**Product**
An enclosed three-phase servo motor with a holding brake and a fitted helical pinion, for one main axis of a large industrial robot.

**Who needs it**
Robot builders bolt it to their own gearbox. Their service fitters exchange it on the arm.

**Volume and cost**
- 1,500 a year
- Works cost at most €1,400

**Performance**
- 20 N m rated at 3,000 rpm, 60 N m peak, 3,300 rpm top speed
- Drive: 430 V, 15 A continuous, 45 A peak
- Cogging at most 0.4 N m peak to peak
- Without power it holds 25 N m. It releases on 24 V ±10 %, drawing at most 1.5 A at 24 V

**Fit**
- Gearbox: 100 mm H7 bore, 18 mm deep; four M12 screws with 24 mm washers on a 200 mm circle, tightened from behind the motor
- Pinion: module 2, 23 teeth, 20° left-hand helix. The mating wheel lies 57 to 78 mm in front of the mounting face
- Room: 200 x 200 mm, 290 mm behind the face and 90 mm in front
- Mass at most 32 kg
- The harness enters from one side near the rear. Its largest plug is 38 x 16 mm
- The measuring board supplies 7 V at 4 kHz and reads two analogue signals, one period per turn

**Environment**
- Cell at up to 40 °C, with no cooling air or water
- Gear oil at the pinion; dust and splash elsewhere (IP54)
- IEC 60034-1

**Service**
The rear end opens without cutting a lead.

**Our means**
We have turning, milling, grinding, gear cutting, presswork, sheet metal, welding, winding, potting, painting and assembly. Regional suppliers cover sand, die and investment casting, forging, extrusion, sintering, plastic and rubber moulding, heat treatment, plating, circuit boards and catalogue parts.

**Design reasoning**

**What the pinion does to the motor**

I start at the teeth, because they load everything else. The pitch diameter is 2 x 23 / cos 20° = 48.95 mm, so 60 N m gives 60 / 0.0245 = 2.45 kN round the pinion. The helix adds 2.45 x tan 20° = 0.89 kN along the shaft, and this reverses with the torque. About 0.95 kN pushes the gears apart. All of it acts 67.5 mm in front of the mounting face.

Continuous power is 20 N m x 314 rad/s = 6.3 kW, with no cooling air. An induction motor of that power usually has a 132 mm shaft height, so it is 264 mm high, and it needs a fan. It fails on both counts. I choose a permanent-magnet motor with a 92 mm stator bore and a 100 mm stack. At 20 N m the shear in the air gap is only about 15 kPa, which suits a motor cooled through its skin.

**Getting heat and torque into the skin**

The body could be one cast pot or a tube between two end pieces. A pot needs a deep core and a long bore machined from one end. The tube is a 6063 extrusion whose section already has the four corner channels for the M12 screws and their tool. It is bored from both ends. The washers reach in to a radius of 88 mm and the channels lie at 87.5 mm.

The stator is shrunk in, 0.25 mm tight on 160 mm. Aluminium outgrows steel by about 0.0018 mm per kelvin here, so 0.25 - 90 x 0.0018 = 0.09 mm is left at 110 °C. With the smallest stack 0.05 mm is left at 100 °C, less the bore's tolerance, which must still be set. A pin only clocks the stack.

Separate stator teeth would be easier to wind, but they mean more pieces to join and a bore to true up. I stamp closed rings, 286 of 0.35 mm sheet, and wind them with a needle through 3.2 mm slot mouths. That serves the cost limit. Each phase has four coils in parallel, so 12 A puts 3 A in a 0.95 mm wire, or 4.2 A/mm². Moulded PBT insulators and aramid liners separate copper from steel. Filled epoxy carries the heat out.

The rotor has 32 bonded magnets in four rows under an aramid wrap. Twelve slots and eight poles cog every 15°, so the two middle rows stand 7.5° from the outer ones to cancel it. From wrap to stator there is 0.8 mm.

**Two bearings and a reversing thrust**

The front bearing is a 6209. With 84 mm of overhang and 202 mm between bearings it sees about 3.8 kN at peak, and the rear one 1.1 kN. A spring-loaded pair would be simpler, but a 150 N wave spring can't resist 890 N, and the rotor would shuttle at each reversal. So the front bearing is clamped on both rings, by a locknut and a screwed keeper. The rear 6006 floats on the wave spring, with an O-ring against creep.

A pinion cut on the shaft would save a joint. But at 53 mm across it wouldn't pass the 45 mm bearing or the 40 mm lip seal, and the whole shaft would need case-hardening steel. I make the pinion separately in 16MnCr5 and press its 25 mm shank into a 42CrMo4 shaft, with an M8 screw along the axis. With the full 0.04 mm of press, about 100 MPa over 29 mm of fit, and a friction of 0.1, it slips near 285 N m. Shank and bore still need limits for the least press. The weakest section is the relief behind the pinion's shoulder, 24.4 mm across and bored 9 mm: 130 N m / 1,400 mm³ = 93 MPa in bending, before notch effects. Fatigue must be worked out with them before release.

The flanks are hobbed and case hardened but not ground. That saves an operation, and the price is hardening distortion and some noise; the buyer has yet to agree the tooth quality.

**A brake that the rear bearing passes through**

A permanent-magnet brake is compact, but it releases only within a window of voltage and its magnet weakens with heat. I use springs. Six of 25 N/mm, compressed 7.75 mm, give 1,160 N. On two faces at a mean radius of 50.7 mm that holds 35 N m at a friction of 0.3.

The brake sits between stator and rear bearing. Its 57 mm bore passes the 55 mm bearing, so everything but its hub is screwed into the rear housing and slides on with it. The lined disc floats on a splined hub. Three ground spacers set the 0.25 mm gap and take the armature's torque. Body, armature and fixed plate are plain steel, turned or laser-cut and then ground on their working faces.

A size 15 resolver suits the measuring board. Its rotor sits on a stainless stub, which keeps the brake's field away from it.

**End pieces, leads and seals**

The front flange milled from solid would start as 180 x 180 x 42 mm, or 3.7 kg, and more than half would become chips. Flange, rear housing and lid are therefore gravity die castings in A356, machined where they locate or seal. At 1,500 a year a pressure-casting tool is harder to pay off.

The stator's leads run in a moulded duct, through a notch in the brake, to a socket that stands on the stator and passes a window in the rear housing. The brake's socket and the resolver's plug stay on the rear housing. One earth lead joins the two sides and unclips. The harness comes in through a 44 x 20 mm port, which has a flush cover until then. There are no hoses.

O-rings close the spigot, both ends of the tube, the lid and the port. An FKM lip seal faces the gear oil.

**The order that the press fits dictate**

The stator is wound, shrunk into the tube at 150 °C and potted. On the rotor, the front bearing, flange and lip seal go on before the pinion. While the pinion is pressed in, a tube backs the shaft's shoulder for the brake hub, so that no force crosses the balls. Hub and rear bearing follow, then the rotor enters the stator from the front. The rear unit closes the motor, with the brake lifted by 24 V once the spline has entered. Last come the resolver, set against a rotor pulled to its pole, then lid and port.

**Check against the brief**

- 20 N m, 60 N m and 3,300 rpm: to be tested. I estimate 12 A, 39 A and, cold at top speed, 365 V of back EMF, against 15 A, 45 A and 430 V. The voltage under load is still to be calculated.
- Cogging: to be tested; estimated at 0.2 N m.
- Holding 25 N m: to be tested. With the gap worn to 0.5 mm and friction down to 0.24, 1,125 N x 2 x 0.0507 m x 0.24 = 27 N m. It won't hold the 60 N m peak.
- Release: 32 W / 24 V = 1.33 A of 1.5 A, met. Release at 21.6 V is to be tested; I estimate 1,320 N of pull against 1,125 N of springs at the worn gap.
- Gearbox, wheel and measuring board: met, with a 100 h7 spigot 16 mm high, teeth from 55 to 80 mm in front for 57 to 78 mm, and a 7 V, 4 kHz resolver.
- Room: met; 180.2 of 200 mm across with the type label, 258 of 290 mm behind and 80 of 90 mm in front.
- Mass: met. The specification is 27 kg; my tally of the pieces is nearer 29 kg of the 32 kg, so the first motor must be weighed. Exchange on the arm needs a lifting thread, not in the model yet.
- 40 °C cell: to be tested. About 305 W at 5.2 W/K puts the housing near 100 °C, so a heat label goes with the motor. The flange's share depends on the gearbox's temperature; I must ask the buyer for that, and whether a guard is needed. NBR is at its limit here, so the O-rings must become FKM.
- IP54 and IEC 60034-1: to be tested.
- Harness plug: met; the port is 44 x 20 mm, the plug 38 x 16 mm.
- Opening without cutting a lead: met; plugs and earth lead pull off.
- €1,400: not shown; to be costed before release. The extruded tube, die castings, closed stator rings and unground flanks serve it.

Two more points stay open. The end pieces' registers have 0.1 mm of play as drawn, which uses up some of the running clearance; they need limits. And the lip seal can't be changed without pulling the pinion, a question for the robot builder.

design.py (build123d, millimetres) builds the pieces and their assembly, and ends with product, the parts list, where each made piece names the folder of its shop programs. Its other words: bodies: what moves as one, the first standing still; joins: how the copies of a body hold; joints: a tree, each at 0 in the pose drawn; after: joints that move first; flexible: thin and springy; stops: copies that meet at the end of a range; springs: their two ends; cables: drawn only; order: each copy with the way it comes from, and how far; show: about six seconds of the product at work; beside: lies by the product; part_of: the larger machine; in_place: wound, tied or threaded where it sits; yearly: how many are made in a year; spec: the ratings, loads, sizes and flows of such a product; drives: what moves each axis; tolerances: datums, sizes and fits that matter, by piece. Part 1 of 2:

FILE: design.py
"""Axis motor of a large industrial robot: 12 slots, 8 poles, holding brake, resolver and helical pinion."""

import math

from build123d import *


# Pieces are drawn about the motor's axis, z toward the rear. A station (_AT, _END) is measured back from the mounting face.
# Angles count from the port side over the top. A turned contour is a list of (radius, z); a third number chamfers that corner, or rounds it if negative.

# Frame
FRAME = 180
FLAT = 104
CHANNEL_R, CHANNEL_FOOT = 87.5, 55  # room for an ISO 7089 washer, 24 across, under each mounting screw
EDGE_R, CHANNEL_FILLET = 3.5, 8
DRAFT, CORE_DRAFT, CAST_FILLET = 1, 3, 1.6
FLANGE_T, FLANGE_CORNER, FLANGE_EDGE = 19, 35, 1
HOUSING_END, REAR_END, LID_END = 192, 247, 258
CROWN_D, CROWN_FALL, LID_ROUND = 150, 6, 2  # the lid's rear falls away toward the corners, and blends into its sides
MOUNT_PCD, MOUNT_HOLE = 200, 13.5  # four M12 screws with washers into the robot's gearbox
SPIGOT_D, SPIGOT_H = 100, 16  # h7 in the gearbox's bore
SPIGOT_RING_AT, SPIGOT_RING_BORE, SPIGOT_CORD, SPIGOT_GROOVE = -10, 95, 3, 4
DISH_D, DISH = 82, 2.5
TIE_PCD, TIE_ANGLE = 187, 29.5
TIE_POCKET, FRONT_POCKET_DEPTH, REAR_LUG, TIE_SPOT = 16, 10, 11, 14.5
TIE_TAP = 20
LOBE_PCD, LOBE_ANGLE = 180, 63  # dowels and lid screws
DOWEL_D, DOWEL_L, DOWEL_HOLE = 5, 12, 7
REGISTER_D, REGISTER_L, REGISTER_PLAY = 164, 7, 0.1
RING_BORE, RING_CORD, RING_GROOVE, RING_ROOT = 160, 2, 2.65, 160.8
CLEAR = {3: 3.4, 4: 4.5, 5: 5.5, 6: 6.6, 8: 9}
SINK_M5 = 11.2  # ISO 10642
PITCH = {3: 0.5, 4: 0.7, 5: 0.8, 6: 1, 8: 1.25}
PRESS, SEAT, SLIP, BOND = 0.04, 0.01, 0.02, 0.04  # oversize of a pressed shank and of a k5 journal; play of a slip fit and of a bonded one

# Pinion: left-handed; its shank is ground true to the hardened teeth. Its flanks are hobbed and hardened but not ground
MODULE, TEETH, HELIX = 2, 23, -20
THINNING = (0.04, 0.09)  # limits of a tooth's share of the backlash: hobbed to the first, drawn at the second
PINION_AT, PINION_W, NECK_D = -80, 25, 38
NOSE_AT, NOSE_D = -23, 40
SHANK_D, SHANK_L = 25, 32
PINION_RECESS_D, PINION_RECESS, PINION_SCREW_L = 14, 11, 90
PINION_TIP_D = round(MODULE * (TEETH / math.cos(math.radians(HELIX)) + 2), 1)

# Front bearing: 6209, clamped on both rings, behind a lip seal
SEAL_D, SEAL_W, SEAL_AT = 62, 7, DISH - SPIGOT_H
FRONT_BORE, FRONT_OD, FRONT_W, FRONT_AT = 45, 85, 19, 7
FRONT_LIMITS = (-0.008, 0.003)  # of the journal as drawn: ISO 286 45 k5
FRONT_END, KEEPER_NIP = FRONT_AT + FRONT_W, 0.2  # the outer ring stands proud, so that the keeper clamps even the narrowest
FLANGE_END = FRONT_END - KEEPER_NIP
NUT_OD, NUT_W, NUT_PITCH, NUT_ROOM = 65, 10, 1.5, 75
KEEPER_OD, KEEPER_ID, KEEPER_T, KEEPER_PCD, KEEPER_TAP = 120, 76, 5, 103, 13
CORE_OUT_ID, CORE_OUT_OD, FLANGE_WEB, FLANGE_RIBS, RIB_W = 120, 150, 9, 8, 5

# Stator
STACK_AT, STACK_L, STATOR_SHEET, ROTOR_SHEET = 46, 100, 0.35, 0.5
STATOR_COUNT, ROTOR_COUNT = round(STACK_L / STATOR_SHEET), round(STACK_L / ROTOR_SHEET)
STATOR_L = STATOR_COUNT * STATOR_SHEET
STACK_END, STATOR_END = STACK_AT + STACK_L, STACK_AT + STATOR_L
SLOTS, STATOR_D, STATOR_BORE, STOP_D, STATOR_LEAD_D = 12, 160, 92, 156, 161
SHRINK = 0.25  # the aluminium gains 0.0018 a kelvin on the stack: at 110 C, 0.09 is left and holds 1000 N m
STATOR_LIMITS = (-0.06, 0.06)  # of the blanked rim, so that the smallest stack is tight in a warm housing
PIN_R, PIN_D, PIN_L, PIN_REACH, PIN_RIB_R, PIN_RIB_W = 77.7, 4, 24, 6, 74.5, 10  # the pin only clocks the stack as it goes in
TOOTH_W, SHOE_ROOT, YOKE_ROOT, SHOE_TIP, NOTCH_R, NOTCH_W = 13, 49.5, 70, 2.2, 77.5, 4.4
LANE = 3.2  # the slot's mouth, and the way between two coils for a winding needle 2.5 wide
LINER_T, CAP_OD, CAP_BORE, CAP_T, CAP_PEG, SADDLE_H, MOULD_DRAFT = 0.25, 154, 93, 3, 3, 4, 0.5
CHEEK_H, CHEEK_T, CHEEK_W = 13.5, 2, 30
INNER_CHEEK = [(46.8, 8.5), (48.3, 8.5), (SHOE_ROOT, TOOTH_W / 2)]
COIL_IN, COIL_OUT = SHOE_ROOT + LINER_T, YOKE_ROOT - LINER_T
WIRE_D, END_BUILD, COIL_START_R, COIL_FINISH_R, TAIL_H = 0.95, 8, 65, 52.5, 16
BOARD_OD, BOARD_ID, BOARD_T, BOARD_AT = 158, 98, 1.6, STATOR_END + CHEEK_H
BOARD_END = BOARD_AT + BOARD_T
TAIL_HOLE, PHASE_HOLE, SIGNAL_HOLE = 1.2, 2.2, 0.8
PTC_ANGLES, PTC_PAD_R, PTC_BEAD_D, PTC_BEAD_R, PTC_DROP = (75, 105, 135), (75.5, 77.5), 3, (58, 68), 8.5
POTTING_AT, POTTING_END = 32, 163.5

# The stator's leads run in a duct to a socket that stands on it; x points from the axis to the duct
DUCT_ANGLE, DUCT_R, DUCT_T, DUCT_W, DUCT_CORNER, DUCT_WALL = 65, 67.5, 12, 32, 3, 1.5
SOCKET_AT, SOCKET_W, SOCKET_H, SOCKET_SPIGOT, SOCKET_ROOM = 195.5, 38, 24, 3, 1.5
PHASE_POLES, EARTH_POLE, PTC_POLES = [(0, -12), (0, -6), (0, 0)], (0, 6), [(2.2, 12), (-2.2, 12)]
DUCT_PEGS, DUCT_ARCHES, ARCH_W, ARCH_H = [(-3, EARTH_POLE[1]), (3, EARTH_POLE[1])], (-6, 10.5), 4, 1.5
EARTH_TAB, EARTH_TAB_Y = (6.3, 0.8, 8), 17.3  # DIN 46244
WINDOW = (DUCT_T + 2 * SOCKET_ROOM, SOCKET_W + 2 * SOCKET_ROOM, DUCT_CORNER + SOCKET_ROOM)
BRAKE_NOTCH_R, GROMMET_HEAD, GROMMET_LIP = 5.5, 1.5, 2

# Rotor
POLES, MAGNET_W, MAGNET_SEAT, MAGNET_R, MAGNET_CROWN, WRAP_T = 8, 24, 39.4, 44.9, 36, 0.3
SKEW, ROW_SIDES = 3.75, (1, -1, -1, 1)  # the middle rows of magnets stand half a cog of 15 degrees from the outer ones, so that their cogging cancels
MAGNET_ROWS = len(ROW_SIDES)
POLE_RIB, CORE_SEAT_D, COLLAR_D = 1, 50, 54
CORE_BORE, CORE_LIMITS = 49.97, (-0.04, 0.04)  # the widest punched bore still grips the shaft; the tab only clocks the sheets
TAB_W, TAB_H, TAB_PLAY = 6, 2, 0.1
BALANCE_D, BALANCE_BORE, BALANCE_T, BALANCE_EDGE = 88, 49.97, 6, 0.6  # 0.07 tight, of which heat takes 0.03
RELIEF_W, RELIEF = 2, 0.3

# Brake: springs apply it, 24 V lifts the armature across the air gap
BRAKE_END, BRAKE_D, BRAKE_BORE, BRAKE_L = 211, 140, 57, 27
AIR_GAP = 0.25  # within 0.04: spacers and armature are ground within 0.01, and the lined disc is faced within 0.02
BRAKE_AT = BRAKE_END - BRAKE_L
GROOVE_ID, GROOVE_OD, GROOVE_DEPTH = 78, 108, 20
ARMATURE_T, PLATE_T, PLATE_BORE = 7.6, 4.6, 76
DISC_D, DISC_T, DISC_HOLES, DISC_HOLE, DISC_PCD, LINING_OD, LINING_ID, LINED_T = 108, 3, 12, 5, 97, 112, 90, 6
LINING_T = (LINED_T - DISC_T) / 2
ARMATURE_AT = BRAKE_AT - AIR_GAP - ARMATURE_T
PLATE_END = ARMATURE_AT - LINED_T
BRAKE_PCD, SPACER_D, SPACER_PLAY, SPACER_ANGLE, SPACER_EDGE, SPACER_TAP = 124, 10, 0.6, 60, 0.3, 13
BRAKE_SCREW_ANGLE, BRAKE_TAP, BRAKE_DOWEL_ANGLE = 75, 12, 135
SPRINGS, SPRING_ANGLE, SPRING_D, SPRING_WIRE, SPRING_COILS, SPRING_FREE = 6, 30, 12, 2, 6.5, 30
SPRING_POCKET_D, SPRING_POCKET = 12.5, 22
BRAKE_LEAD_R, BRAKE_LEAD_ANGLE, BRAKE_LEAD_HOLE, SLEEVE_D, SLEEVE_BORE, SLEEVE_L = 47, 150, 6.1, 6, 4, 14
HUB_AT, HUB_L, HUB_BORE, HUB_STOP_D, SPLINE_MODULE, SPLINE_TEETH, SPLINE_PLAY = 160, 24, 36, 42, 2, 32, 0.1
HUB_TEETH_L, HUB_LEAD_IN, HUB_NECK_D = 15, 2, 50  # the neck lets the armature cover the whole inner pole
KEY_W, KEY_H, KEY_L, KEY_SEAT, KEYWAY = 10, 8, 20, 5, 3.3  # DIN 6885
HUB_CLIP = (34, 1.75, 1.85)  # DIN 471: groove diameter, clip thickness, groove width

# Rear bearing: 6006, floating against a wave spring; the brake passes over it
REAR_BORE, REAR_OD, REAR_W, REAR_AT = 30, 55, 13, 212
REAR_LIMITS = (-0.008, 0.001)  # of the journal as drawn: ISO 286 30 k5
REAR_CLIP = (28.6, 1.5, 1.6)
WAVES, WAVE_ROOM, WAVE_OD, WAVE_ID, WAVE_T, WAVE_SQUEEZE = 4, 2.5, 54, 48, 0.6, 0.2
CREEP_RING_BORE = 54  # an O-ring round the outer ring lets it slide, but not spin
SHAFT_END = 228.5

# Resolver, size 15, on a non-magnetic stub
RESOLVER_AT, RESOLVER_D, RESOLVER_L, RESOLVER_BORE, RESOLVER_ROTOR_D = 230.5, 36.8, 16, 9.52, 20
RESOLVER_END, BOSS_END = RESOLVER_AT + RESOLVER_L, 241.5
STUB_SHANK_D, STUB_SHANK_L, STUB_COLLAR_D, STUB_THREAD, STUB_PITCH, STUB_END = 16, 18, 19, 8, 1, 252
CLAMP_PCD, CLAMP_D, CLAMP_HEEL, CLAMP_T, CLAMP_NIP, CLAMP_TAP = 46, 13, 7.5, 2.5, 0.2, 7

# Rear housing and lid
BRAKE_ROOM_D, BRAKE_PILOT, FLOOR_AT, PLUG_ROOM_D, BOSS_D, BOSS_NECK_D = 155.5, 2, 218, 159, 70, 33
SPOT, SPOT_D = 1, 12
PORT_AT, PORT_W, PORT_H, PORT_R, PORT_FACE, PORT_DEPTH = 229.5, 44, 20, 6.5, 86, 13
PORT_SCREWS, PORT_COVER_W, PORT_COVER_H, PORT_COVER_T, PORT_SINK, PORT_TAP = (62, 16), 74, 34, 4, 9, 7.5
PORT_LAND, GLAND = 3.5, 1.6  # from the port's edge to the middle of the O-ring's groove; the depth of a face seal's groove
LID_PILOT_D, LID_PILOT_L = 161, 4  # the lid seals on its face, and so lifts off freely
LID_WALL, LID_ROOM_D, LID_SEAT, LID_RECESS, LID_TAP = 4, 151, 3.5, 12, 15

# Plugs
BRAKE_SOCKET_PLACE, BRAKE_SOCKET_SIZE, BRAKE_POLES, SOCKET_FEET, SOCKET_FOOT_T = (-57, 0), (10, 20, 18), (8, 13), 20, 4
DSUB_PLACE, DSUB_AIM, DSUB_H = (-24, -55.5), 43, 13  # turned to look out through the port, with 55 free for a hood
DSUB_HOLES, DSUB_HOLE, DSUB_CUTOUT = 25, 3.1, (11.2, 19.4, 2)  # DE-9, IEC 60807
BRACKET_T, BRACKET_W, BRACKET_H, BRACKET_CORNER, BRACKET_FOOT, BRACKET_SCREWS, BRACKET_SCREW_X = 1.5, 32, 22, 4, 17, 14, 11
EARTH_R, EARTH_ANGLE, LUG_TURN, LUG_T, LUG_L, LUG_BARREL, SERRATED_T, LOCK_WASHER_T = 60, 125, -90, 0.8, 14, 3.3, 0.6, 1.2
POWER_LEAD_D, PTC_LEAD_D, BRAKE_LEAD_D, RESOLVER_LEAD_D = 3, 1.4, 1.8, 3.5
RESOLVER_LEAD_ANGLE = 268  # between two clamps
BEND = 3.4  # a lead's bend radius, in diameters

# Labels: width, length and middle
FILM = 0.2
TYPE_LABEL, TYPE_LABEL_PLACE, TYPE_LABEL_CUT = (44, 36), (148, 8), 6
HEAT_LABEL, HEAT_LABEL_PLACE = (66, 114), (20, -149)
FLASH_LABEL, FLASH_LABEL_PLACE = (24, 22), (81, -102)


def polar(radius, angle):
    return radius * math.cos(math.radians(angle)), radius * math.sin(math.radians(angle))


def circle_of(pcd, count, first=0):
    return [polar(pcd / 2, first + 360 * k / count) for k in range(count)]


def turn_by(point, angle):
    c, s = polar(1, angle)
    return point[0] * c - point[1] * s, point[0] * s + point[1] * c


def by_brake(points):
    """Places on the brake, as they lie in the motor: its notch is turned to the duct."""
    return [turn_by(p, DUCT_ANGLE) for p in points]


def by_duct(x, y):
    return turn_by((DUCT_R + x, y), DUCT_ANGLE)


def by_plug(x, y):
    return turn_by((DSUB_PLACE[0] + x, DSUB_PLACE[1] + y), DSUB_AIM)


def slope(depth, angle):
    return depth * math.tan(math.radians(angle))


def chamfered(contour):
    """The contour's corners, with each chamfer as two points; a rounded corner keeps its third number."""
    points = []
    for k, (r, z, *size) in enumerate(contour):
        if not size or size[0] < 0:
            points.append((r, z, *size))
            continue
        for other in (contour[k - 1], contour[(k + 1) % len(contour)]):
            step = size[0] / math.dist((r, z), other[:2])
            points.append((r + (other[0] - r) * step, z + (other[1] - z) * step))
    return points


def section(*contours):
    """Half of a turned shape, closed, ready to revolve about z."""
    points = chamfered([p for contour in contours for p in contour])
    with BuildSketch(Plane.XZ) as half:
        Polygon(*(p[:2] for p in points), align=None)
        for r, z, size in (p for p in points if len(p) == 3):
            fillet(half.vertices().sort_by_distance((r, z))[0], -size)
    return half.sketch


def groove(root_d, z, width, top_d):
    return section([(root_d / 2, z), (top_d / 2, z), (top_d / 2, z + width), (root_d / 2, z + width)])


def tapped(size, depth):
    """A blind tapped hole below z = 0: the thread at its major diameter, then the drilled room under it."""
    core, drilled = (size - PITCH[size]) / 2, depth + 3 * PITCH[size]
    return revolve(section([(0, 0), (size / 2, 0), (size / 2, -depth), (core, -depth), (core, -drilled), (0, -drilled - slope(core, 20))]), Axis.Z, mode=Mode.PRIVATE)


def spots(points, z, way=1):
    """Places for holes in a face at z that looks to the rear (1) or to the front (-1)."""
    return [Location(Plane((x, y, z), x_dir=(1, 0, 0), z_dir=(0, 0, way))) for x, y in points]


TIES = circle_of(TIE_PCD, 4, TIE_ANGLE)
LOBES = circle_of(LOBE_PCD, 4, LOBE_ANGLE)
FRONT_DOWEL, REAR_DOWEL = LOBES[0], LOBES[2]
MOUNTS = circle_of(MOUNT_PCD, 4, 45)
KEEPER_SCREWS = circle_of(KEEPER_PCD, 4, 45)
CLAMPS = circle_of(CLAMP_PCD, 3)
STATOR_PIN = (PIN_R, 0)
SPACERS = circle_of(BRAKE_PCD, 3, SPACER_ANGLE)
BRAKE_SCREWS = circle_of(BRAKE_PCD, 3, BRAKE_SCREW_ANGLE)
SPRING_SEATS = circle_of(BRAKE_PCD, SPRINGS, SPRING_ANGLE)
BRAKE_DOWEL, BRAKE_LEAD = polar(BRAKE_PCD / 2, BRAKE_DOWEL_ANGLE), polar(BRAKE_LEAD_R, BRAKE_LEAD_ANGLE)
EARTH_PLACE = polar(EARTH_R, EARTH_ANGLE)
SOCKET_FIXINGS = [(BRAKE_SOCKET_PLACE[0] + side * SOCKET_FEET / 2, BRAKE_SOCKET_PLACE[1]) for side in (-1, 1)]
BRACKET_HOLES = [(BRACKET_SCREW_X, side * BRACKET_SCREWS / 2) for side in (-1, 1)]
BRACKET_FIXINGS = [by_plug(*p) for p in BRACKET_HOLES]
PORT_FIXINGS = [(u * PORT_SCREWS[0] / 2, v * PORT_SCREWS[1] / 2) for u, v in ((1, 1), (-1, 1), (-1, -1), (1, -1))]
HOUSING_L, REAR_L, LID_T = HOUSING_END - FLANGE_T, REAR_END - HOUSING_END, LID_END - REAR_END
REGISTER_R = (REGISTER_D - REGISTER_PLAY) / 2
RING_AT = (REGISTER_L - RING_GROOVE) / 2
DUCT_PLACE = Rot(0, 0, DUCT_ANGLE) * Pos(DUCT_R, 0)


def body_outline(z=0, inset=0):
    """The body's section: four flats, and a channel at each corner for the tool that bolts the motor on."""
    foot = (math.sqrt(CHANNEL_R**2 - CHANNEL_FOOT**2), CHANNEL_FOOT)
    with BuildSketch(Plane.XY.offset(z)) as outline:
        with BuildLine():
            for a in range(0, 360, 90):
                Polyline(*(turn_by(p, a) for p in ((foot[0], -foot[1]), (FRAME / 2, -FLAT / 2), (FRAME / 2, FLAT / 2), foot)))
                ThreePointArc(turn_by(foot, a), polar(CHANNEL_R, a + 45), turn_by(foot[::-1], a))
        make_face()
        fillet([v for v in outline.vertices() if math.hypot(v.X, v.Y) < CHANNEL_R + 1], CHANNEL_FILLET)
        fillet([v for v in outline.vertices() if max(abs(v.X), abs(v.Y)) > FRAME / 2 - 0.01], EDGE_R)
        if inset:
            offset(amount=-inset)
    return outline.sketch


def tie_notches(z, grow=0):
    """Open corners that clear the heads of the four rear screws."""
    radius, size = TIE_POCKET / 2 + grow, 40
    with BuildSketch(Plane.XY.offset(z)) as notches:
        with PolarLocations(0, 4):
            with Locations((TIES[0][0] - radius, TIES[0][1] - radius)):
                RectangleRounded(size, size, radius, align=Align.MIN)
    return notches.sketch


def gear_outline(module, teeth, helix=0, thinner=0, addendum=1.0, dedendum=1.25):
    """Involute teeth of 20 degrees in the transverse section, one tooth on +x."""
    lean = math.cos(math.radians(helix))
    pitch_r, pressure = module * teeth / lean / 2, math.atan(math.tan(math.radians(20)) / lean)
    base_r, tip_r, root_r = pitch_r * math.cos(pressure), pitch_r + addendum * module, pitch_r - dedendum * module
    involute = lambda angle: math.tan(angle) - angle
    half = lambda r: math.degrees(math.pi / teeth / 2 - thinner / pitch_r / 2 + involute(pressure) - involute(math.acos(min(base_r / r, 1))))
    start = max(base_r, root_r)
    radii = [start + (tip_r - start) * k / 4 for k in range(5)]
    with BuildSketch() as outline:
        with BuildLine():
            for k in range(teeth):
                a, step = 360 * k / teeth, 360 / teeth
                for side in (-1, 1):
                    Spline(*(polar(r, a + side * half(r)) for r in radii))
                    if root_r < start:
                        Line(polar(root_r, a + side * half(start)), polar(start, a + side * half(start)))
                ThreePointArc(polar(tip_r, a - half(tip_r)), polar(tip_r, a), polar(tip_r, a + half(tip_r)))
                ThreePointArc(polar(root_r, a + half(start)), polar(root_r, a + step / 2), polar(root_r, a + step - half(start)))
        make_face()
    return outline.sketch


# Front flange: z = 0 is the mounting face
SPIGOT = [(DISH_D / 2, -SPIGOT_H), (SPIGOT_D / 2, -SPIGOT_H, 1), (SPIGOT_D / 2, 0)]
FLANGE_REGISTER = [(REGISTER_R, FLANGE_T), (REGISTER_R, FLANGE_END, 0.8), (FRONT_OD / 2, FLANGE_END)]
SEAL_BORE = [(DISH_D / 2, -SPIGOT_H), (DISH_D / 2 - DISH, SEAL_AT), (SEAL_D / 2, SEAL_AT, 0.6), (SEAL_D / 2, SEAL_AT + SEAL_W), (SEAL_D / 2 - 3, SEAL_AT + SEAL_W)]
BEARING_BORE = [(SEAL_D / 2 - 3, FRONT_AT - NUT_W - 1), (NUT_ROOM / 2, FRONT_AT - NUT_W - 1, -2), (NUT_ROOM / 2, FRONT_AT), (FRONT_OD / 2, FRONT_AT), (FRONT_OD / 2, FLANGE_END - 0.8), (FRONT_OD / 2 + 0.8, FLANGE_END)]


def flange_plate(stock=0):
    with BuildPart() as plate:
        with BuildSketch(Plane.XY.offset(FLANGE_T + stock)):
            RectangleRounded(FRAME + 2 * slope(stock, DRAFT), FRAME + 2 * slope(stock, DRAFT), FLANGE_CORNER + slope(stock, DRAFT))
        extrude(amount=-(FLANGE_T + 2 * stock), taper=DRAFT)
    return plate.part


def flange_core_outs():
    """Cast pockets between the bearing boss and the register, parted by ribs"""
    top = FLANGE_END + 2
    with BuildPart() as pockets:
        with BuildSketch(Plane.XY.offset(top)) as plan:
            Circle(CORE_OUT_OD / 2)
            Circle(CORE_OUT_ID / 2, mode=Mode.SUBTRACT)
            with PolarLocations(CORE_OUT_OD / 2, FLANGE_RIBS):
                Rectangle(CORE_OUT_OD / 2, RIB_W, mode=Mode.SUBTRACT)
            fillet(plan.vertices(), 5)
        extrude(amount=FLANGE_WEB - top, taper=CORE_DRAFT)
        fillet(pockets.edges().group_by(Axis.Z)[0], 3)
    return pockets.part


def make_front_flange():
    with BuildPart() as flange:
        add(flange_plate())
        chamfer(flange.edges().group_by(Axis.Z)[0], FLANGE_EDGE)
        revolve(section(SPIGOT, [(0, 0), (0, -SPIGOT_H)]), Axis.Z)
        revolve(section(FLANGE_REGISTER, [(FRONT_OD / 2, FLANGE_T)]), Axis.Z)
        revolve(section(SEAL_BORE, BEARING_BORE, [(0, FLANGE_END), (0, -SPIGOT_H)]), Axis.Z, mode=Mode.SUBTRACT)
        revolve(groove(SPIGOT_RING_BORE, SPIGOT_RING_AT - SPIGOT_GROOVE / 2, SPIGOT_GROOVE, SPIGOT_D), Axis.Z, mode=Mode.SUBTRACT)
        revolve(groove(RING_ROOT, FLANGE_T + RING_AT, RING_GROOVE, REGISTER_D), Axis.Z, mode=Mode.SUBTRACT)
        add(flange_core_outs(), mode=Mode.SUBTRACT)
        with BuildSketch():
            with PolarLocations(0, 4):
                with Locations((TIES[0][0] + TIE_POCKET / 2, TIES[0][1])):
                    SlotCenterToCenter(TIE_POCKET, TIE_POCKET)
        extrude(amount=FRONT_POCKET_DEPTH, mode=Mode.SUBTRACT)
        with Locations(*spots(MOUNTS, 0, -1)):
            Hole(MOUNT_HOLE / 2, FLANGE_T)
        with Locations(*spots(TIES, FLANGE_T)):
            Hole(CLEAR[8] / 2, FLANGE_T)
        with Locations(*spots([FRONT_DOWEL], FLANGE_T)):
            Hole(DOWEL_D / 2, DOWEL_HOLE)
        with Locations(*spots(KEEPER_SCREWS, FLANGE_END)):
            add(tapped(5, KEEPER_TAP), mode=Mode.SUBTRACT)
    return flange.part


# Housing: an extrusion, z = 0 at its front face
MOUTH = REGISTER_L + 1
STATOR_STOP = STACK_AT - FLANGE_T
HOUSING_FRONT = [(REGISTER_D / 2 + 0.8, 0), (REGISTER_D / 2, 1.4), (REGISTER_D / 2, MOUTH), (PIN_RIB_R - 0.5, MOUTH)]
STATOR_SEAT = [(STATOR_D / 2, STATOR_STOP), (STATOR_D / 2, STATOR_STOP + STATOR_L + 1)]
HOUSING_REAR = [(STATOR_LEAD_D / 2, STATOR_STOP + STATOR_L + CAP_T), (STATOR_LEAD_D / 2, HOUSING_L - MOUTH), *[(r, HOUSING_L - z) for r, z in HOUSING_FRONT[2::-1]]]


def housing_profile():
    """As extruded: a rib in the bore gives the metal for the stator pin's reamed hole"""
    with BuildSketch() as profile:
        add(body_outline())
        Circle(STOP_D / 2, mode=Mode.SUBTRACT)
        with Locations((PIN_RIB_R, 0)):
            RectangleRounded(PIN_RIB_W, PIN_RIB_W, 2, align=(Align.MIN, Align.CENTER))
        fillet(profile.vertices().filter_by_position(Axis.X, PIN_RIB_R + 2.5, STOP_D / 2).filter_by_position(Axis.Y, -PIN_RIB_W, PIN_RIB_W), 1)
    return profile.sketch


def make_housing():
    with BuildPart() as housing:
        extrude(housing_profile(), HOUSING_L)
        revolve(section(HOUSING_FRONT, [(0, MOUTH), (0, 0)]), Axis.Z, mode=Mode.SUBTRACT)
        revolve(section(STATOR_SEAT, HOUSING_REAR, [(0, HOUSING_L), (0, STATOR_STOP)]), Axis.Z, mode=Mode.SUBTRACT)
        with Locations(*spots([STATOR_PIN], MOUTH, -1)):
            Hole(PIN_D / 2, STATOR_STOP - MOUTH)
        for z, way, dowel in ((0, -1, FRONT_DOWEL), (HOUSING_L, 1, REAR_DOWEL)):
            with Locations(*spots(TIES, z, way)):
                add(tapped(8, TIE_TAP), mode=Mode.SUBTRACT)
            with Locations(*spots([dowel], z, way)):
                Hole(DOWEL_D / 2, DOWEL_L / 2)
    return housing.part


# Rear housing: z = 0 at its joint with the housing
BRAKE_SEAT, FLOOR, BOSS_TOP = BRAKE_END - HOUSING_END, FLOOR_AT - HOUSING_END, BOSS_END - HOUSING_END
WAVE_SEAT, RESOLVER_FLOOR, PORT_Z = REAR_AT + REAR_W + WAVE_ROOM - HOUSING_END, RESOLVER_AT - HOUSING_END, PORT_AT - HOUSING_END
REAR_REGISTER = [(REGISTER_R, 0), (REGISTER_R, -REGISTER_L, 0.8), (BRAKE_ROOM_D / 2 - 3, -REGISTER_L)]
REAR_FRONT_BORE = [(BRAKE_D / 2 + 0.55, BRAKE_SEAT - BRAKE_PILOT), (BRAKE_D / 2 + 0.05, BRAKE_SEAT - BRAKE_PILOT + 0.5), (BRAKE_D / 2 + 0.05, BRAKE_SEAT),
                   (REAR_OD / 2 + 0.01, BRAKE_SEAT, 0.8), (REAR_OD / 2 + 0.01, WAVE_SEAT), (BOSS_NECK_D / 2, WAVE_SEAT)]
RESOLVER_SEAT = [(BOSS_NECK_D / 2, RESOLVER_FLOOR), (RESOLVER_D / 2 + 0.02, RESOLVER_FLOOR), (RESOLVER_D / 2 + 0.02, BOSS_TOP - 0.4), (RESOLVER_D / 2 + 0.42, BOSS_TOP)]
LID_MOUTH = [(LID_PILOT_D / 2 + RING_GROOVE, REAR_L), (LID_PILOT_D / 2 + RING_GROOVE, REAR_L - GLAND), (LID_PILOT_D / 2, REAR_L - GLAND, 0.3),
             (LID_PILOT_D / 2, REAR_L - LID_PILOT_L - 1), (PLUG_ROOM_D / 2 - 2, REAR_L - LID_PILOT_L - 1)]
CREEP_GROOVE = (CREEP_RING_BORE + 2 * RING_CORD + 0.2, REAR_AT + REAR_W / 2 - RING_GROOVE / 2 - HOUSING_END, RING_GROOVE)
PORT_PLANE = Plane((PORT_FACE, 0, PORT_Z), x_dir=(0, 1, 0), z_dir=(1, 0, 0))
PORT_RING_PATH = (PORT_W + 2 * PORT_LAND, PORT_H + 2 * PORT_LAND, PORT_R + PORT_LAND)
PORT_SEAT_FRONT = PORT_COVER_H / 2 + 1


def rear_shell(stock=0):
    """The outside as cast, drawn off toward the rear."""
    with BuildPart() as shell:
        extrude(body_outline(-stock, -slope(stock, DRAFT)), REAR_L + 2 * stock, taper=DRAFT)
        with BuildPart(mode=Mode.SUBTRACT) as notches:
            extrude(tie_notches(REAR_L + 2, slope(2, DRAFT) + 0.5), REAR_LUG + SPOT - REAR_L - 2, taper=DRAFT)
            fillet(notches.edges().group_by(Axis.Z)[0], CAST_FILLET)
    return shell.part


def brake_room():
    """The cast hollow in front of the floor"""
    top, bottom = -REGISTER_L - 2, BRAKE_SEAT - BRAKE_PILOT
    with BuildPart() as room:
        revolve(section([(0, top), (BRAKE_ROOM_D / 2, top), (BRAKE_ROOM_D / 2 - slope(bottom - top, 2), bottom), (0, bottom)]), Axis.Z)
        fillet(room.edges().filter_by(GeomType.CIRCLE).sort_by(Axis.Z)[-1], 3)
    return room.part


def plug_room(stock=0):
    """The cast hollow behind the floor, round the bearing boss"""
    top, boss = REAR_L + 2, BOSS_TOP + stock
    with BuildPart() as room:
        revolve(section([(0, top), (PLUG_ROOM_D / 2, top), (PLUG_ROOM_D / 2 - slope(top - FLOOR, 2), FLOOR), (BOSS_D / 2 + slope(BOSS_TOP - FLOOR, 2), FLOOR),
                         (BOSS_D / 2 - slope(stock, 2), boss), (0, boss)]), Axis.Z)
        fillet(room.edges().filter_by(GeomType.CIRCLE).group_by(Axis.Z)[0], 3)
    return room.part


def make_rear_housing():
    with BuildPart() as rear:
        add(rear_shell())
        revolve(section(REAR_REGISTER, [(BRAKE_ROOM_D / 2 - 3, 0)]), Axis.Z)
        add(brake_room(), mode=Mode.SUBTRACT)
        add(plug_room(), mode=Mode.SUBTRACT)
        revolve(section([(0, BRAKE_SEAT - BRAKE_PILOT)], REAR_FRONT_BORE, RESOLVER_SEAT, [(0, BOSS_TOP)]), Axis.Z, mode=Mode.SUBTRACT)
        revolve(section(LID_MOUTH, [(LID_MOUTH[-1][0], REAR_L)]), Axis.Z, mode=Mode.SUBTRACT)
        revolve(groove(RING_ROOT, RING_AT - REGISTER_L, RING_GROOVE, REGISTER_D), Axis.Z, mode=Mode.SUBTRACT)
        revolve(groove(*CREEP_GROOVE, REAR_OD), Axis.Z, mode=Mode.SUBTRACT)
        with Locations(*spots(TIES, REAR_LUG + 2 * SPOT)):
            CounterBoreHole(CLEAR[8] / 2, TIE_SPOT / 2, 2 * SPOT, REAR_LUG + 2 * SPOT)
        with Locations(*spots([REAR_DOWEL], 0, -1)):
            Hole(DOWEL_D / 2, DOWEL_HOLE)
        with Locations(*spots(LOBES, REAR_L)):
            add(tapped(5, LID_TAP), mode=Mode.SUBTRACT)
        with Locations(*spots(CLAMPS, BOSS_TOP)):
            add(tapped(3, CLAMP_TAP), mode=Mode.SUBTRACT)
        with Locations(*spots(by_brake(BRAKE_SCREWS), FLOOR)):
            CounterBoreHole(CLEAR[6] / 2, SPOT_D / 2, SPOT, FLOOR - BRAKE_SEAT)
        with Locations(*spots([EARTH_PLACE], FLOOR)):
            CounterBoreHole(5 / 2, SPOT_D / 2, SPOT, FLOOR - BRAKE_SEAT)
        with Locations(*spots(SOCKET_FIXINGS + BRACKET_FIXINGS, FLOOR)):
            Hole(4 / 2, FLOOR - BRAKE_SEAT)
        for place, size in zip(by_brake([BRAKE_LEAD, BRAKE_DOWEL]), (CLEAR[6], DOWEL_D)):
            with Locations(*spots([place], FLOOR)):
                Hole(size / 2, FLOOR - BRAKE_SEAT)
        with BuildSketch(DUCT_PLACE * Plane.XY.offset(BRAKE_SEAT - BRAKE_PILOT - 3)):  # window for the power socket
            RectangleRounded(*WINDOW)
        extrude(amount=FLOOR - BRAKE_SEAT + BRAKE_PILOT + 6, mode=Mode.SUBTRACT)
        with BuildSketch(PORT_PLANE):
            with Locations((0, -PORT_SEAT_FRONT)):
                Rectangle(FRAME, REAR_L, align=(Align.CENTER, Align.MIN))
        extrude(amount=FRAME / 2 - PORT_FACE, mode=Mode.SUBTRACT)
        with BuildSketch(PORT_PLANE):
            for side, mode in ((1, Mode.ADD), (-1, Mode.SUBTRACT)):
                width, height, radius = PORT_RING_PATH
                RectangleRounded(width + side * RING_GROOVE, height + side * RING_GROOVE, radius + side * RING_GROOVE / 2, mode=mode)
        extrude(amount=-GLAND, mode=Mode.SUBTRACT)
        with BuildSketch(PORT_PLANE):
            RectangleRounded(PORT_W, PORT_H, PORT_R)
        extrude(amount=-PORT_DEPTH, mode=Mode.SUBTRACT)
        with Locations(PORT_PLANE), Locations(*PORT_FIXINGS):
            add(tapped(4, PORT_TAP), mode=Mode.SUBTRACT)
    return rear.part


# Lid: z = 0 at its joint face
LID_PILOT_R = (LID_PILOT_D - REGISTER_PLAY) / 2
LID_REGISTER = [(LID_PILOT_R, 0), (LID_PILOT_R, -LID_PILOT_L, 0.8), (LID_ROOM_D / 2 - 3, -LID_PILOT_L)]


def lid_shell(stock=0):
    reach = math.hypot(FRAME / 2, FLAT / 2)
    with BuildPart() as shell:
        extrude(body_outline(-stock, slope(REAR_L - stock, DRAFT)), LID_T + stock + 1, taper=DRAFT)
        with BuildSketch(Plane.XZ.rotated((0, 0, 45))):
            with BuildLine():
                Polyline((CROWN_D / 2, LID_T), (0, LID_T), (0, -stock), (reach, -stock), (reach, LID_T - CROWN_FALL))
                TangentArc((CROWN_D / 2, LID_T), (reach, LID_T - CROWN_FALL), tangent=(1, 0))
            make_face()
        revolve(axis=Axis.Z, mode=Mode.INTERSECT)
        crown = max(shell.faces().filter_by(GeomType.TORUS), key=lambda face: face.area)
        fillet([edge for edge in crown.edges() if all(math.hypot(v.X, v.Y) > CROWN_D / 2 + 1 for v in edge.vertices())], LID_ROUND)
        with BuildPart(mode=Mode.SUBTRACT):
            extrude(tie_notches(LID_T + 1, slope(LID_T + 1, DRAFT) + 0.5), -LID_T - 3, taper=DRAFT)
        with BuildPart(mode=Mode.SUBTRACT) as recesses:  # cast for the screws' heads
            with BuildSketch(Plane.XY.offset(LID_SEAT)):
                with Locations(*LOBES):
                    Circle(LID_RECESS / 2)
            extrude(amount=LID_T, taper=-2)
            fillet(recesses.edges().group_by(Axis.Z)[0], CAST_FILLET)
    return shell.part


def lid_room():
    """The cast hollow that clears the resolver and the plugs"""
    top, bottom = -LID_PILOT_L - 2, LID_T - LID_WALL
    with BuildPart() as room:
        revolve(section([(0, top), (LID_ROOM_D / 2, top), (LID_ROOM_D / 2 - slope(bottom - top, CORE_DRAFT), bottom), (0, bottom)]), Axis.Z)
        fillet(room.edges().filter_by(GeomType.CIRCLE).sort_by(Axis.Z)[-1], 4)
    return room.part


def make_lid():
    with BuildPart() as lid:
        add(lid_shell())
        revolve(section(LID_REGISTER, [(LID_ROOM_D / 2 - 3, 0)]), Axis.Z)
        add(lid_room(), mode=Mode.SUBTRACT)
        with Locations(*spots(LOBES, LID_T)):
            Hole(CLEAR[5] / 2, LID_T)
    return lid.part


def port_blank():
    return RectangleRounded(PORT_COVER_W, PORT_COVER_H, 5, mode=Mode.PRIVATE)


def make_port_cover():
    """Lies flush with the body, and shuts the port until the robot's harness gland takes its place"""
    with BuildPart() as cover:
        with BuildSketch():
            add(port_blank())
        extrude(amount=PORT_COVER_T)
        with Locations(*spots(PORT_FIXINGS, PORT_COVER_T)):
            CounterSinkHole(CLEAR[4] / 2, PORT_SINK / 2, PORT_COVER_T, 90)
    return cover.part


def make_lead_grommet():
    """Pushed in round the power socket: it steadies it in the window, and keeps the brake's dust from the plugs; z = 0 on the floor"""
    with BuildPart() as grommet:
        with BuildSketch():
            with Locations((-GROMMET_LIP / 2, 0)):
                RectangleRounded(WINDOW[0] + GROMMET_LIP, *WINDOW[1:])
        extrude(amount=GROMMET_HEAD)
        with BuildSketch():
            RectangleRounded(*WINDOW)
        extrude(amount=BRAKE_SEAT - FLOOR)
        chamfer(grommet.edges().group_by(Axis.Z)[0], 0.5)
        with BuildSketch():
            RectangleRounded(DUCT_T, SOCKET_W, DUCT_CORNER)
        extrude(amount=FLOOR - BRAKE_SEAT, both=True, mode=Mode.SUBTRACT)
    return grommet.part


# Pinion: z = 0 at its tip
PINION_SHOULDER = NOSE_AT - PINION_AT
PINION_L = PINION_SHOULDER + SHANK_L
PINION_HEAD = [(PINION_RECESS_D / 2, 0), (PINION_TIP_D / 2, 0, 1), (PINION_TIP_D / 2, PINION_W, 1)]
PINION_STEM = [(NECK_D / 2 + 2, PINION_W), (NECK_D / 2, PINION_W, -1.5), (NECK_D / 2, PINION_SHOULDER, 0.5), ((SHANK_D + PRESS) / 2, PINION_SHOULDER), ((SHANK_D + PRESS) / 2, PINION_L, 1), (CLEAR[8] / 2, PINION_L)]


def make_pinion():
    twist = math.degrees(slope(PINION_W, HELIX) / (PINION_TIP_D / 2 - MODULE))
    with BuildPart() as pinion:
        add(Solid.extrude_linear_with_rotation(gear_outline(MODULE, TEETH, HELIX, THINNING[1], 1.1).face(), (0, 0, 0), (0, 0, PINION_W), twist))
        revolve(section([(0, 0)], PINION_HEAD[1:], [(0, PINION_W)]), Axis.Z, mode=Mode.INTERSECT)
        revolve(section(PINION_STEM[:-1], [(0, PINION_L), (0, PINION_W / 2), (PINION_STEM[0][0], PINION_W / 2)]), Axis.Z)
        revolve(groove(SHANK_D - 2 * RELIEF, PINION_SHOULDER, RELIEF_W, SHANK_D + 1), Axis.Z, mode=Mode.SUBTRACT)
        with Locations(*spots([(0, 0)], 0, -1)):
            CounterBoreHole(CLEAR[8] / 2, PINION_RECESS_D / 2, PINION_RECESS, PINION_L)
    return pinion.part


# Shaft: z = 0 in the mounting face
NUT_AT, CORE_AT, CORE_END = FRONT_AT - NUT_W, STACK_AT - BALANCE_T, STACK_END + BALANCE_T
THREAD_AT = NUT_AT - 2 * NUT_PITCH  # two turns stand out of the nut, so that the locking ring in its outer face grips full thread
SHAFT_FRONT = [(SHANK_D / 2, NOSE_AT), (NOSE_D / 2, NOSE_AT, 1), (NOSE_D / 2, THREAD_AT), (FRONT_BORE / 2, THREAD_AT, 1.2), (FRONT_BORE / 2, FRONT_AT - 1),
               ((FRONT_BORE + SEAT) / 2, FRONT_AT), ((FRONT_BORE + SEAT) / 2, FRONT_END), (COLLAR_D / 2, FRONT_END, 0.5)]
SHAFT_REAR = [(COLLAR_D / 2, CORE_AT, 0.5), ((CORE_SEAT_D + PRESS) / 2, CORE_AT), ((CORE_SEAT_D + PRESS) / 2, CORE_END + 1, 1), (HUB_STOP_D / 2, CORE_END + 1, -2), (HUB_STOP_D / 2, HUB_AT, 0.5),
              ((HUB_BORE - SLIP) / 2, HUB_AT), ((HUB_BORE - SLIP) / 2, REAR_AT, 0.5), ((REAR_BORE + SEAT) / 2, REAR_AT), ((REAR_BORE + SEAT) / 2, SHAFT_END, 0.6), (STUB_SHANK_D / 2, SHAFT_END)]
NOSE_FLOOR, STUB_FLOOR, NOSE_TAP = NOSE_AT + SHANK_L + 2, SHAFT_END - STUB_SHANK_L - 2, 14
NOSE_BORE = [(SHANK_D / 2 + 0.8, NOSE_AT), (SHANK_D / 2, NOSE_AT + 0.8), (SHANK_D / 2, NOSE_FLOOR)]
STUB_BORE = [(STUB_SHANK_D / 2 + 0.8, SHAFT_END), (STUB_SHANK_D / 2, SHAFT_END - 0.8), (STUB_SHANK_D / 2, STUB_FLOOR)]
# Grooves: root diameter, front edge, width
THREAD_RELIEF = (FRONT_BORE - 2.4, FRONT_AT - 2.5, 3.15)
FRONT_GROOVES = [THREAD_RELIEF, (NOSE_D - 2 * RELIEF, THREAD_AT - RELIEF_W, RELIEF_W), (FRONT_BORE - 2 * RELIEF, FRONT_END - RELIEF_W, RELIEF_W)]
REAR_GROOVES = [(CORE_SEAT_D - 2 * RELIEF, CORE_AT, RELIEF_W), (HUB_BORE - 2 * RELIEF, HUB_AT, RELIEF_W), (REAR_BORE - 2 * RELIEF, REAR_AT, RELIEF_W),
                (HUB_CLIP[0], HUB_AT + HUB_L, HUB_CLIP[2]), (REAR_CLIP[0], REAR_AT + REAR_W, REAR_CLIP[2])]
TAB_SEAT, KEY_FLOOR, KEY_MIDDLE = CORE_SEAT_D / 2 - TAB_H - 0.3, HUB_BORE / 2 - KEY_SEAT, HUB_AT + HUB_L / 2


def make_shaft():
    with BuildPart() as shaft:
        revolve(section([(0, NOSE_AT)], SHAFT_FRONT[1:], SHAFT_REAR[:-1], [(0, SHAFT_END)]), Axis.Z)
        for root, z, width in FRONT_GROOVES + REAR_GROOVES:
            revolve(groove(root, z, width, COLLAR_D), Axis.Z, mode=Mode.SUBTRACT)
        revolve(section(NOSE_BORE, [(0, NOSE_FLOOR), (0, NOSE_AT)]), Axis.Z, mode=Mode.SUBTRACT)
        revolve(section(STUB_BORE, [(0, STUB_FLOOR), (0, SHAFT_END)]), Axis.Z, mode=Mode.SUBTRACT)
        with Locations(*spots([(0, 0)], NOSE_FLOOR, -1)):
            add(tapped(8, NOSE_TAP), mode=Mode.SUBTRACT)
        with BuildSketch(Plane((TAB_SEAT, 0, STACK_AT - TAB_W / 2), x_dir=(0, 0, 1), z_dir=(1, 0, 0))):  # keyway for the laminations' tabs, open to the rear
            SlotOverall(CORE_END - STACK_AT + 2 * TAB_W, TAB_W + TAB_PLAY, align=(Align.MIN, Align.CENTER))
        extrude(amount=TAB_H + 1, mode=Mode.SUBTRACT)
        with BuildSketch(Plane((KEY_FLOOR, 0, KEY_MIDDLE), x_dir=(0, 0, 1), z_dir=(1, 0, 0))):
            SlotOverall(KEY_L, KEY_W)
        extrude(amount=KEY_SEAT, mode=Mode.SUBTRACT)
    return shaft.part


# Resolver stub: z = 0 at the shaft's end
STUB_SHOULDER = RESOLVER_AT - SHAFT_END
STUB_SEAT_END = STUB_SHOULDER + RESOLVER_L - 2
STUB_FRONT = [(0, -STUB_SHANK_L), ((STUB_SHANK_D - BOND) / 2, -STUB_SHANK_L, 0.8), ((STUB_SHANK_D - BOND) / 2, 0), (STUB_COLLAR_D / 2, 0)]
STUB_REAR = [(STUB_COLLAR_D / 2, STUB_SHOULDER), ((RESOLVER_BORE - SLIP) / 2, STUB_SHOULDER), ((RESOLVER_BORE - SLIP) / 2, STUB_SEAT_END, 0.3), (STUB_THREAD / 2, STUB_SEAT_END),
             (STUB_THREAD / 2, STUB_END - SHAFT_END, 0.8), (0, STUB_END - SHAFT_END)]
STUB_RELIEF = (STUB_THREAD - 1.6, STUB_SEAT_END, 2)


def make_resolver_stub():
    """Keeps the brake's field away from the resolver; bonded, so that it doesn't swell the bearing's journal"""
    with BuildPart() as stub:
        revolve(section(STUB_FRONT, STUB_REAR), Axis.Z)
        revolve(groove(*STUB_RELIEF, STUB_THREAD), Axis.Z, mode=Mode.SUBTRACT)
    return stub.part


def ring(outside, inside, length, edge=0.0):
    """A plain ring from z = 0, its four edges chamfered."""
    corners = [(inside / 2, 0), (outside / 2, 0), (outside / 2, length), (inside / 2, length)]
    with BuildPart() as plain:
        revolve(section([(*p, edge) for p in corners] if edge else corners), Axis.Z)
    return plain.part


def make_balance_ring():
    """Shuts the core in, and is drilled where the rotor is heavy"""
    return ring(BALANCE_D, BALANCE_BORE, BALANCE_T, BALANCE_EDGE)


def make_bearing_keeper():
    """Clamps the front bearing's outer ring into the flange"""
    with BuildPart() as keeper:
        add(ring(KEEPER_OD, KEEPER_ID, KEEPER_T))
        with Locations(*spots(KEEPER_SCREWS, KEEPER_T)):
            CounterSinkHole(CLEAR[5] / 2, SINK_M5 / 2, KEEPER_T, 90)
    return keeper.part


def slot_corners():
    """One slot, about +x, from the mouth round to the mouth."""
    half = 180 / SLOTS
    side = [(STATOR_BORE / 2 - 1, -LANE / 2), (STATOR_BORE / 2 + SHOE_TIP, -LANE / 2), turn_by((SHOE_ROOT, TOOTH_W / 2), -half), turn_by((YOKE_ROOT, TOOTH_W / 2), -half)]
    return side + [(YOKE_ROOT / math.cos(math.radians(half)), 0)] + [(x, -y) for x, y in side[::-1]]


def toothed_ring(outside, bore):
    with BuildSketch() as teeth:
        Circle(outside / 2)
        Circle(bore / 2, mode=Mode.SUBTRACT)
        with PolarLocations(0, SLOTS, 180 / SLOTS):
            Polygon(*slot_corners(), align=None, mode=Mode.SUBTRACT)
    return teeth.sketch


def make_stator_lamination():
    """One sheet of the bonded stack: a closed ring, which is wound by a needle from the bore"""
    with BuildPart() as sheet:
        with BuildSketch():
            add(toothed_ring(STATOR_D + SHRINK, STATOR_BORE))
            with PolarLocations(NOTCH_R + NOTCH_W / 2, SLOTS):  # notches for the stacking fixture, the insulators' pegs and the pin
                SlotCenterToCenter(NOTCH_W, NOTCH_W, mode=Mode.SUBTRACT)
        extrude(amount=STATOR_SHEET)
    return sheet.part


def rotor_corners():
    """Eight flat seats for the magnets, with a rib between each two; they stand off the tab by the skew."""
    edge = MAGNET_W / 2 + 0.1
    seat = ((MAGNET_SEAT + POLE_RIB, -edge), (MAGNET_SEAT, -edge), (MAGNET_SEAT, edge), (MAGNET_SEAT + POLE_RIB, edge))
    return [turn_by(p, SKEW + 360 * k / POLES) for k in range(POLES) for p in seat]


def make_rotor_lamination():
    """One sheet of the bonded core; a tab keys it to the shaft, and turned over it skews the other way"""
    with BuildPart() as sheet:
        with BuildSketch():
            Polygon(*rotor_corners(), align=None)
            Circle(CORE_BORE / 2, mode=Mode.SUBTRACT)
            with Locations((CORE_SEAT_D / 2, 0)):
                Rectangle(2 * TAB_H, TAB_W)
        extrude(amount=ROTOR_SHEET)
    return sheet.part


def make_slot_liner():
    """One length of paper lines a whole slot, and laps through the insulator at each end; z = 0 at the stack's front"""
    with BuildPart() as liner:
        with BuildSketch(Plane.XY.offset(-CAP_T)):
            slot = Polygon(*slot_corners()[1:-1], align=None)
            offset(slot, -LINER_T, kind=Kind.INTERSECTION, mode=Mode.SUBTRACT)
            Rectangle(2 * SHOE_ROOT, LANE, mode=Mode.SUBTRACT)
        extrude(amount=STATOR_L + 2 * CAP_T)
    return liner.part

def make_insulator():
    """Covers an end of the stack (z = 0), with a saddle and two cheeks for each coil; three pegs lie in the stack's notches"""
    with BuildPart() as cap:
        with BuildSketch():
            add(toothed_ring(CAP_OD, CAP_BORE))
            with Locations((PIN_RIB_R - 1, 0)):
                RectangleRounded(PIN_RIB_W, PIN_RIB_W + 4, 2, align=(Align.MIN, Align.CENTER), mode=Mode.SUBTRACT)
        extrude(amount=CAP_T)
        with BuildSketch(Plane.XY.offset(CAP_T)):
            with PolarLocations(0, SLOTS):
                Polygon(*[(x, -y) for x, y in INNER_CHEEK], *INNER_CHEEK[::-1], align=None)
            with PolarLocations(YOKE_ROOT + CHEEK_T / 2, SLOTS):
                Rectangle(CHEEK_T, CHEEK_W)
        extrude(amount=CHEEK_H - CAP_T, taper=MOULD_DRAFT)
        with BuildSketch(Plane((SHOE_ROOT - 1, 0, CAP_T), x_dir=(0, 1, 0), z_dir=(1, 0, 0))):
            SlotOverall(TOOTH_W, 2 * (SADDLE_H - CAP_T))
        saddle = extrude(amount=YOKE_ROOT - SHOE_ROOT + 2, mode=Mode.PRIVATE)
        with PolarLocations(0, SLOTS):
            add(saddle)
        with BuildSketch():
            with PolarLocations(NOTCH_R, 3, 360 / SLOTS):
                Circle(NOTCH_W / 2 - 0.1)
            Circle(CAP_OD / 2, mode=Mode.INTERSECT)
        extrude(amount=-CAP_PEG)
    return cap.part


def slot_edge(x):
    """How far a coil may stand out from its tooth's middle at x."""
    return slope(x, 180 / SLOTS) - LANE / 2 / math.cos(math.pi / SLOTS)


def make_coil():
    """112 turns round one tooth, 41 % of its half slots in copper, with the two tails that go through the board; z = 0 mid stack"""
    with BuildPart() as coil:
        for x in (COIL_IN, COIL_OUT):
            with BuildSketch(Plane.YZ.offset(x)):
                RectangleRounded(2 * slot_edge(x), STATOR_L + 2 * (SADDLE_H + END_BUILD), END_BUILD)
        loft(ruled=True)
        with BuildSketch(Plane.YZ.offset(COIL_IN)):
            RectangleRounded(TOOTH_W + 2 * LINER_T, STATOR_L + 2 * SADDLE_H, SADDLE_H - CAP_T)
        extrude(amount=COIL_OUT - COIL_IN, mode=Mode.SUBTRACT)
        with BuildSketch(Plane.XY.offset(STATOR_L / 2 + SADDLE_H + 1)):
            with Locations((COIL_START_R, 0), (COIL_FINISH_R, 0)):
                Circle(WIRE_D / 2)
        extrude(amount=TAIL_H - SADDLE_H - 1)
    return coil.part


COIL_STARTS, COIL_FINISHES = circle_of(2 * COIL_START_R, SLOTS), circle_of(2 * COIL_FINISH_R, SLOTS)
PHASE_PADS, PTC_LEAD_PADS, PEG_HOLES = ([by_duct(*p) for p in points] for points in (PHASE_POLES, PTC_POLES, DUCT_PEGS))
PTC_PADS = [[polar(r, a) for r in PTC_PAD_R] for a in PTC_ANGLES]
PEG_HOLE = DUCT_WALL + 0.1


def make_winding_board():
    """Joins four coils in parallel to each phase, and all twelve in the star point; the thermistors' copper stands 7 from theirs"""
    with BuildPart() as board:
        with BuildSketch():
            Circle(BOARD_OD / 2)
            Circle(BOARD_ID / 2, mode=Mode.SUBTRACT)
            for points, hole in ((COIL_STARTS + COIL_FINISHES, TAIL_HOLE), (PHASE_PADS, PHASE_HOLE), (PTC_LEAD_PADS + sum(PTC_PADS, []), SIGNAL_HOLE), (PEG_HOLES, PEG_HOLE)):
                with Locations(*points):
                    Circle(hole / 2, mode=Mode.SUBTRACT)
        extrude(amount=BOARD_T)
    return board.part


def make_thermistor():
    """A sleeved bead in the lane between two coil ends; its insulated leads run outward and up to the board (z = 0)"""
    with BuildPart() as bead:
        for size, end in ((PTC_BEAD_D, PTC_BEAD_R[1]), (PTC_BEAD_D - 1, PTC_PAD_R[1] + 1)):
            with BuildSketch(Plane((PTC_BEAD_R[0], 0, -PTC_DROP), z_dir=(1, 0, 0))):
                Circle(size / 2)
            extrude(amount=end - PTC_BEAD_R[0])
        with BuildSketch(Plane.XY.offset(-PTC_DROP)):
            with Locations(*[(r, 0) for r in PTC_PAD_R]):
                Circle(0.3)
        extrude(amount=PTC_DROP + TAIL_H - CHEEK_H)
    return bead.part


DUCT_L = SOCKET_AT - BOARD_END


def duct_chambers(inset=0):
    """One for the phases and one for the thermistors' leads."""
    with BuildSketch() as chambers:
        for side in (-1, 1):
            rib, end = EARTH_POLE[1] + side * DUCT_WALL / 2, side * (DUCT_W / 2 - DUCT_WALL)
            with Locations((0, (rib + end) / 2)):
                RectangleRounded(DUCT_T - 2 * (DUCT_WALL + inset), abs(end - rib) - 2 * inset, DUCT_CORNER - DUCT_WALL - inset)
    return chambers.sketch


def duct_arches(length):
    """Let the resin in over the pads."""
    with BuildPart() as arches:
        with BuildSketch(Plane.YZ):
            with Locations(*[(y, ARCH_H / 2) for y in DUCT_ARCHES]):
                Trapezoid(ARCH_W, ARCH_H, 75)
        extrude(amount=length / 2, both=True)
    return arches.part


def make_lead_duct():
    """Stands on the board (z = 0) with its foot in the potting, and takes the stator's leads past the brake"""
    with BuildPart() as duct:
        with BuildSketch():
            RectangleRounded(DUCT_T, DUCT_W, DUCT_CORNER)
        extrude(amount=DUCT_L, taper=MOULD_DRAFT)
        extrude(duct_chambers(), DUCT_L, taper=MOULD_DRAFT, mode=Mode.SUBTRACT)
        add(duct_arches(DUCT_T), mode=Mode.SUBTRACT)
        with BuildSketch():
            with Locations(*DUCT_PEGS):
                Circle(DUCT_WALL / 2 - 0.05)
        extrude(amount=-BOARD_T)
    return duct.part


def make_potting():
    """Epoxy, poured round a mandrel in the bore: it fills the lanes, covers coil ends and board, and leads their heat to the housing; z = 0 in the mounting face.
    Its films round the liners and in the stack's notches are not drawn"""
    front, rear = STACK_AT - CAP_T, STATOR_END + CAP_T
    with BuildPart() as resin:
        with BuildSketch(Plane.XY.offset(POTTING_AT)):
            Circle(STATOR_D / 2)
            add(housing_profile(), mode=Mode.SUBTRACT)
        extrude(amount=front - POTTING_AT)
        with BuildSketch(Plane.XY.offset(front)):
            with PolarLocations(0, SLOTS // 2, 180 / SLOTS):
                Rectangle(2 * (YOKE_ROOT + 1.5), LANE)
        extrude(amount=rear - front)
        with BuildSketch(Plane.XY.offset(rear)):
            Circle(STATOR_LEAD_D / 2)
        extrude(amount=POTTING_END - rear)
        Cylinder(STATOR_BORE / 2, 2 * REAR_END, mode=Mode.SUBTRACT)
        with Locations(*spots([(0, 0)], STACK_AT, -1), (0, 0, STATOR_END)):
            add(make_insulator(), mode=Mode.SUBTRACT)
        with Locations((0, 0, STACK_AT + STATOR_L / 2)), PolarLocations(0, SLOTS):
            add(make_coil(), mode=Mode.SUBTRACT)
        revolve(groove(BOARD_ID, BOARD_AT, BOARD_T, BOARD_OD), Axis.Z, mode=Mode.SUBTRACT)
        with Locations(*[Location((0, 0, BOARD_AT), a) for a in PTC_ANGLES]):
            add(make_thermistor(), mode=Mode.SUBTRACT)
        with Locations(Pos(0, 0, BOARD_END) * DUCT_PLACE):
            add(make_lead_duct(), mode=Mode.SUBTRACT)
        for pads, size in ((PHASE_PADS, POWER_LEAD_D), (PTC_LEAD_PADS, PTC_LEAD_D)):
            with Locations(*spots(pads, POTTING_END)):
                Hole(size / 2, POTTING_END - BOARD_END)
    return resin.part


def make_magnet():
    """A loaf whose crown falls away from the bore, against cogging"""
    with BuildPart() as magnet:
        with BuildSketch():
            with Locations((MAGNET_R - MAGNET_CROWN, 0)):
                Circle(MAGNET_CROWN)
            with Locations((MAGNET_SEAT, 0)):
                Rectangle(MAGNET_W, MAGNET_W, align=(Align.MIN, Align.CENTER), mode=Mode.INTERSECT)
        extrude(amount=STACK_L / MAGNET_ROWS)
    return magnet.part


def make_rotor_wrap():
    return ring(2 * (MAGNET_R + WRAP_T), 2 * MAGNET_R, STACK_L)


# Brake body: z = 0 at its pole face. Body, armature and plate have a notch on +x for the duct
BRAKE_OUTSIDE = [(BRAKE_BORE / 2, 0, 0.5), (BRAKE_D / 2, 0, 0.5), (BRAKE_D / 2, BRAKE_L, 0.8), (BRAKE_BORE / 2, BRAKE_L, 0.5)]
BRAKE_NOTCH_X = DUCT_R - WINDOW[0] / 2


def brake_notch():
    with BuildSketch() as notch:
        with Locations((BRAKE_NOTCH_X, 0)):
            RectangleRounded(WINDOW[1], WINDOW[1], BRAKE_NOTCH_R, align=(Align.MIN, Align.CENTER))
    return notch.sketch


def make_brake_body():
    """The pot of the brake's magnet; a pilot centres it in the rear housing, and a dowel clocks it"""
    with BuildPart() as pot:
        revolve(section(BRAKE_OUTSIDE), Axis.Z)
        revolve(groove(GROOVE_ID, 0, GROOVE_DEPTH, GROOVE_OD), Axis.Z, mode=Mode.SUBTRACT)
        extrude(brake_notch(), BRAKE_L, mode=Mode.SUBTRACT)
        with Locations(*spots(SPRING_SEATS, 0, -1)):
            Hole(SPRING_POCKET_D / 2, SPRING_POCKET)
        with Locations(*spots(SPACERS, 0, -1)):
            add(tapped(5, SPACER_TAP), mode=Mode.SUBTRACT)
        with Locations(*spots(BRAKE_SCREWS, BRAKE_L)):
            add(tapped(6, BRAKE_TAP), mode=Mode.SUBTRACT)
        with Locations(*spots([BRAKE_DOWEL], BRAKE_L)):
            Hole(DOWEL_D / 2, DOWEL_L / 2)
        with Locations(*spots([BRAKE_LEAD], BRAKE_L)):
            Hole(BRAKE_LEAD_HOLE / 2, BRAKE_L - GROOVE_DEPTH)
    return pot.part


def make_brake_coil():
    """Wound on a former, and potted 1 mm under the pole face"""
    return ring(GROOVE_OD - 0.2, GROOVE_ID + 0.2, GROOVE_DEPTH - 1, 0.8)
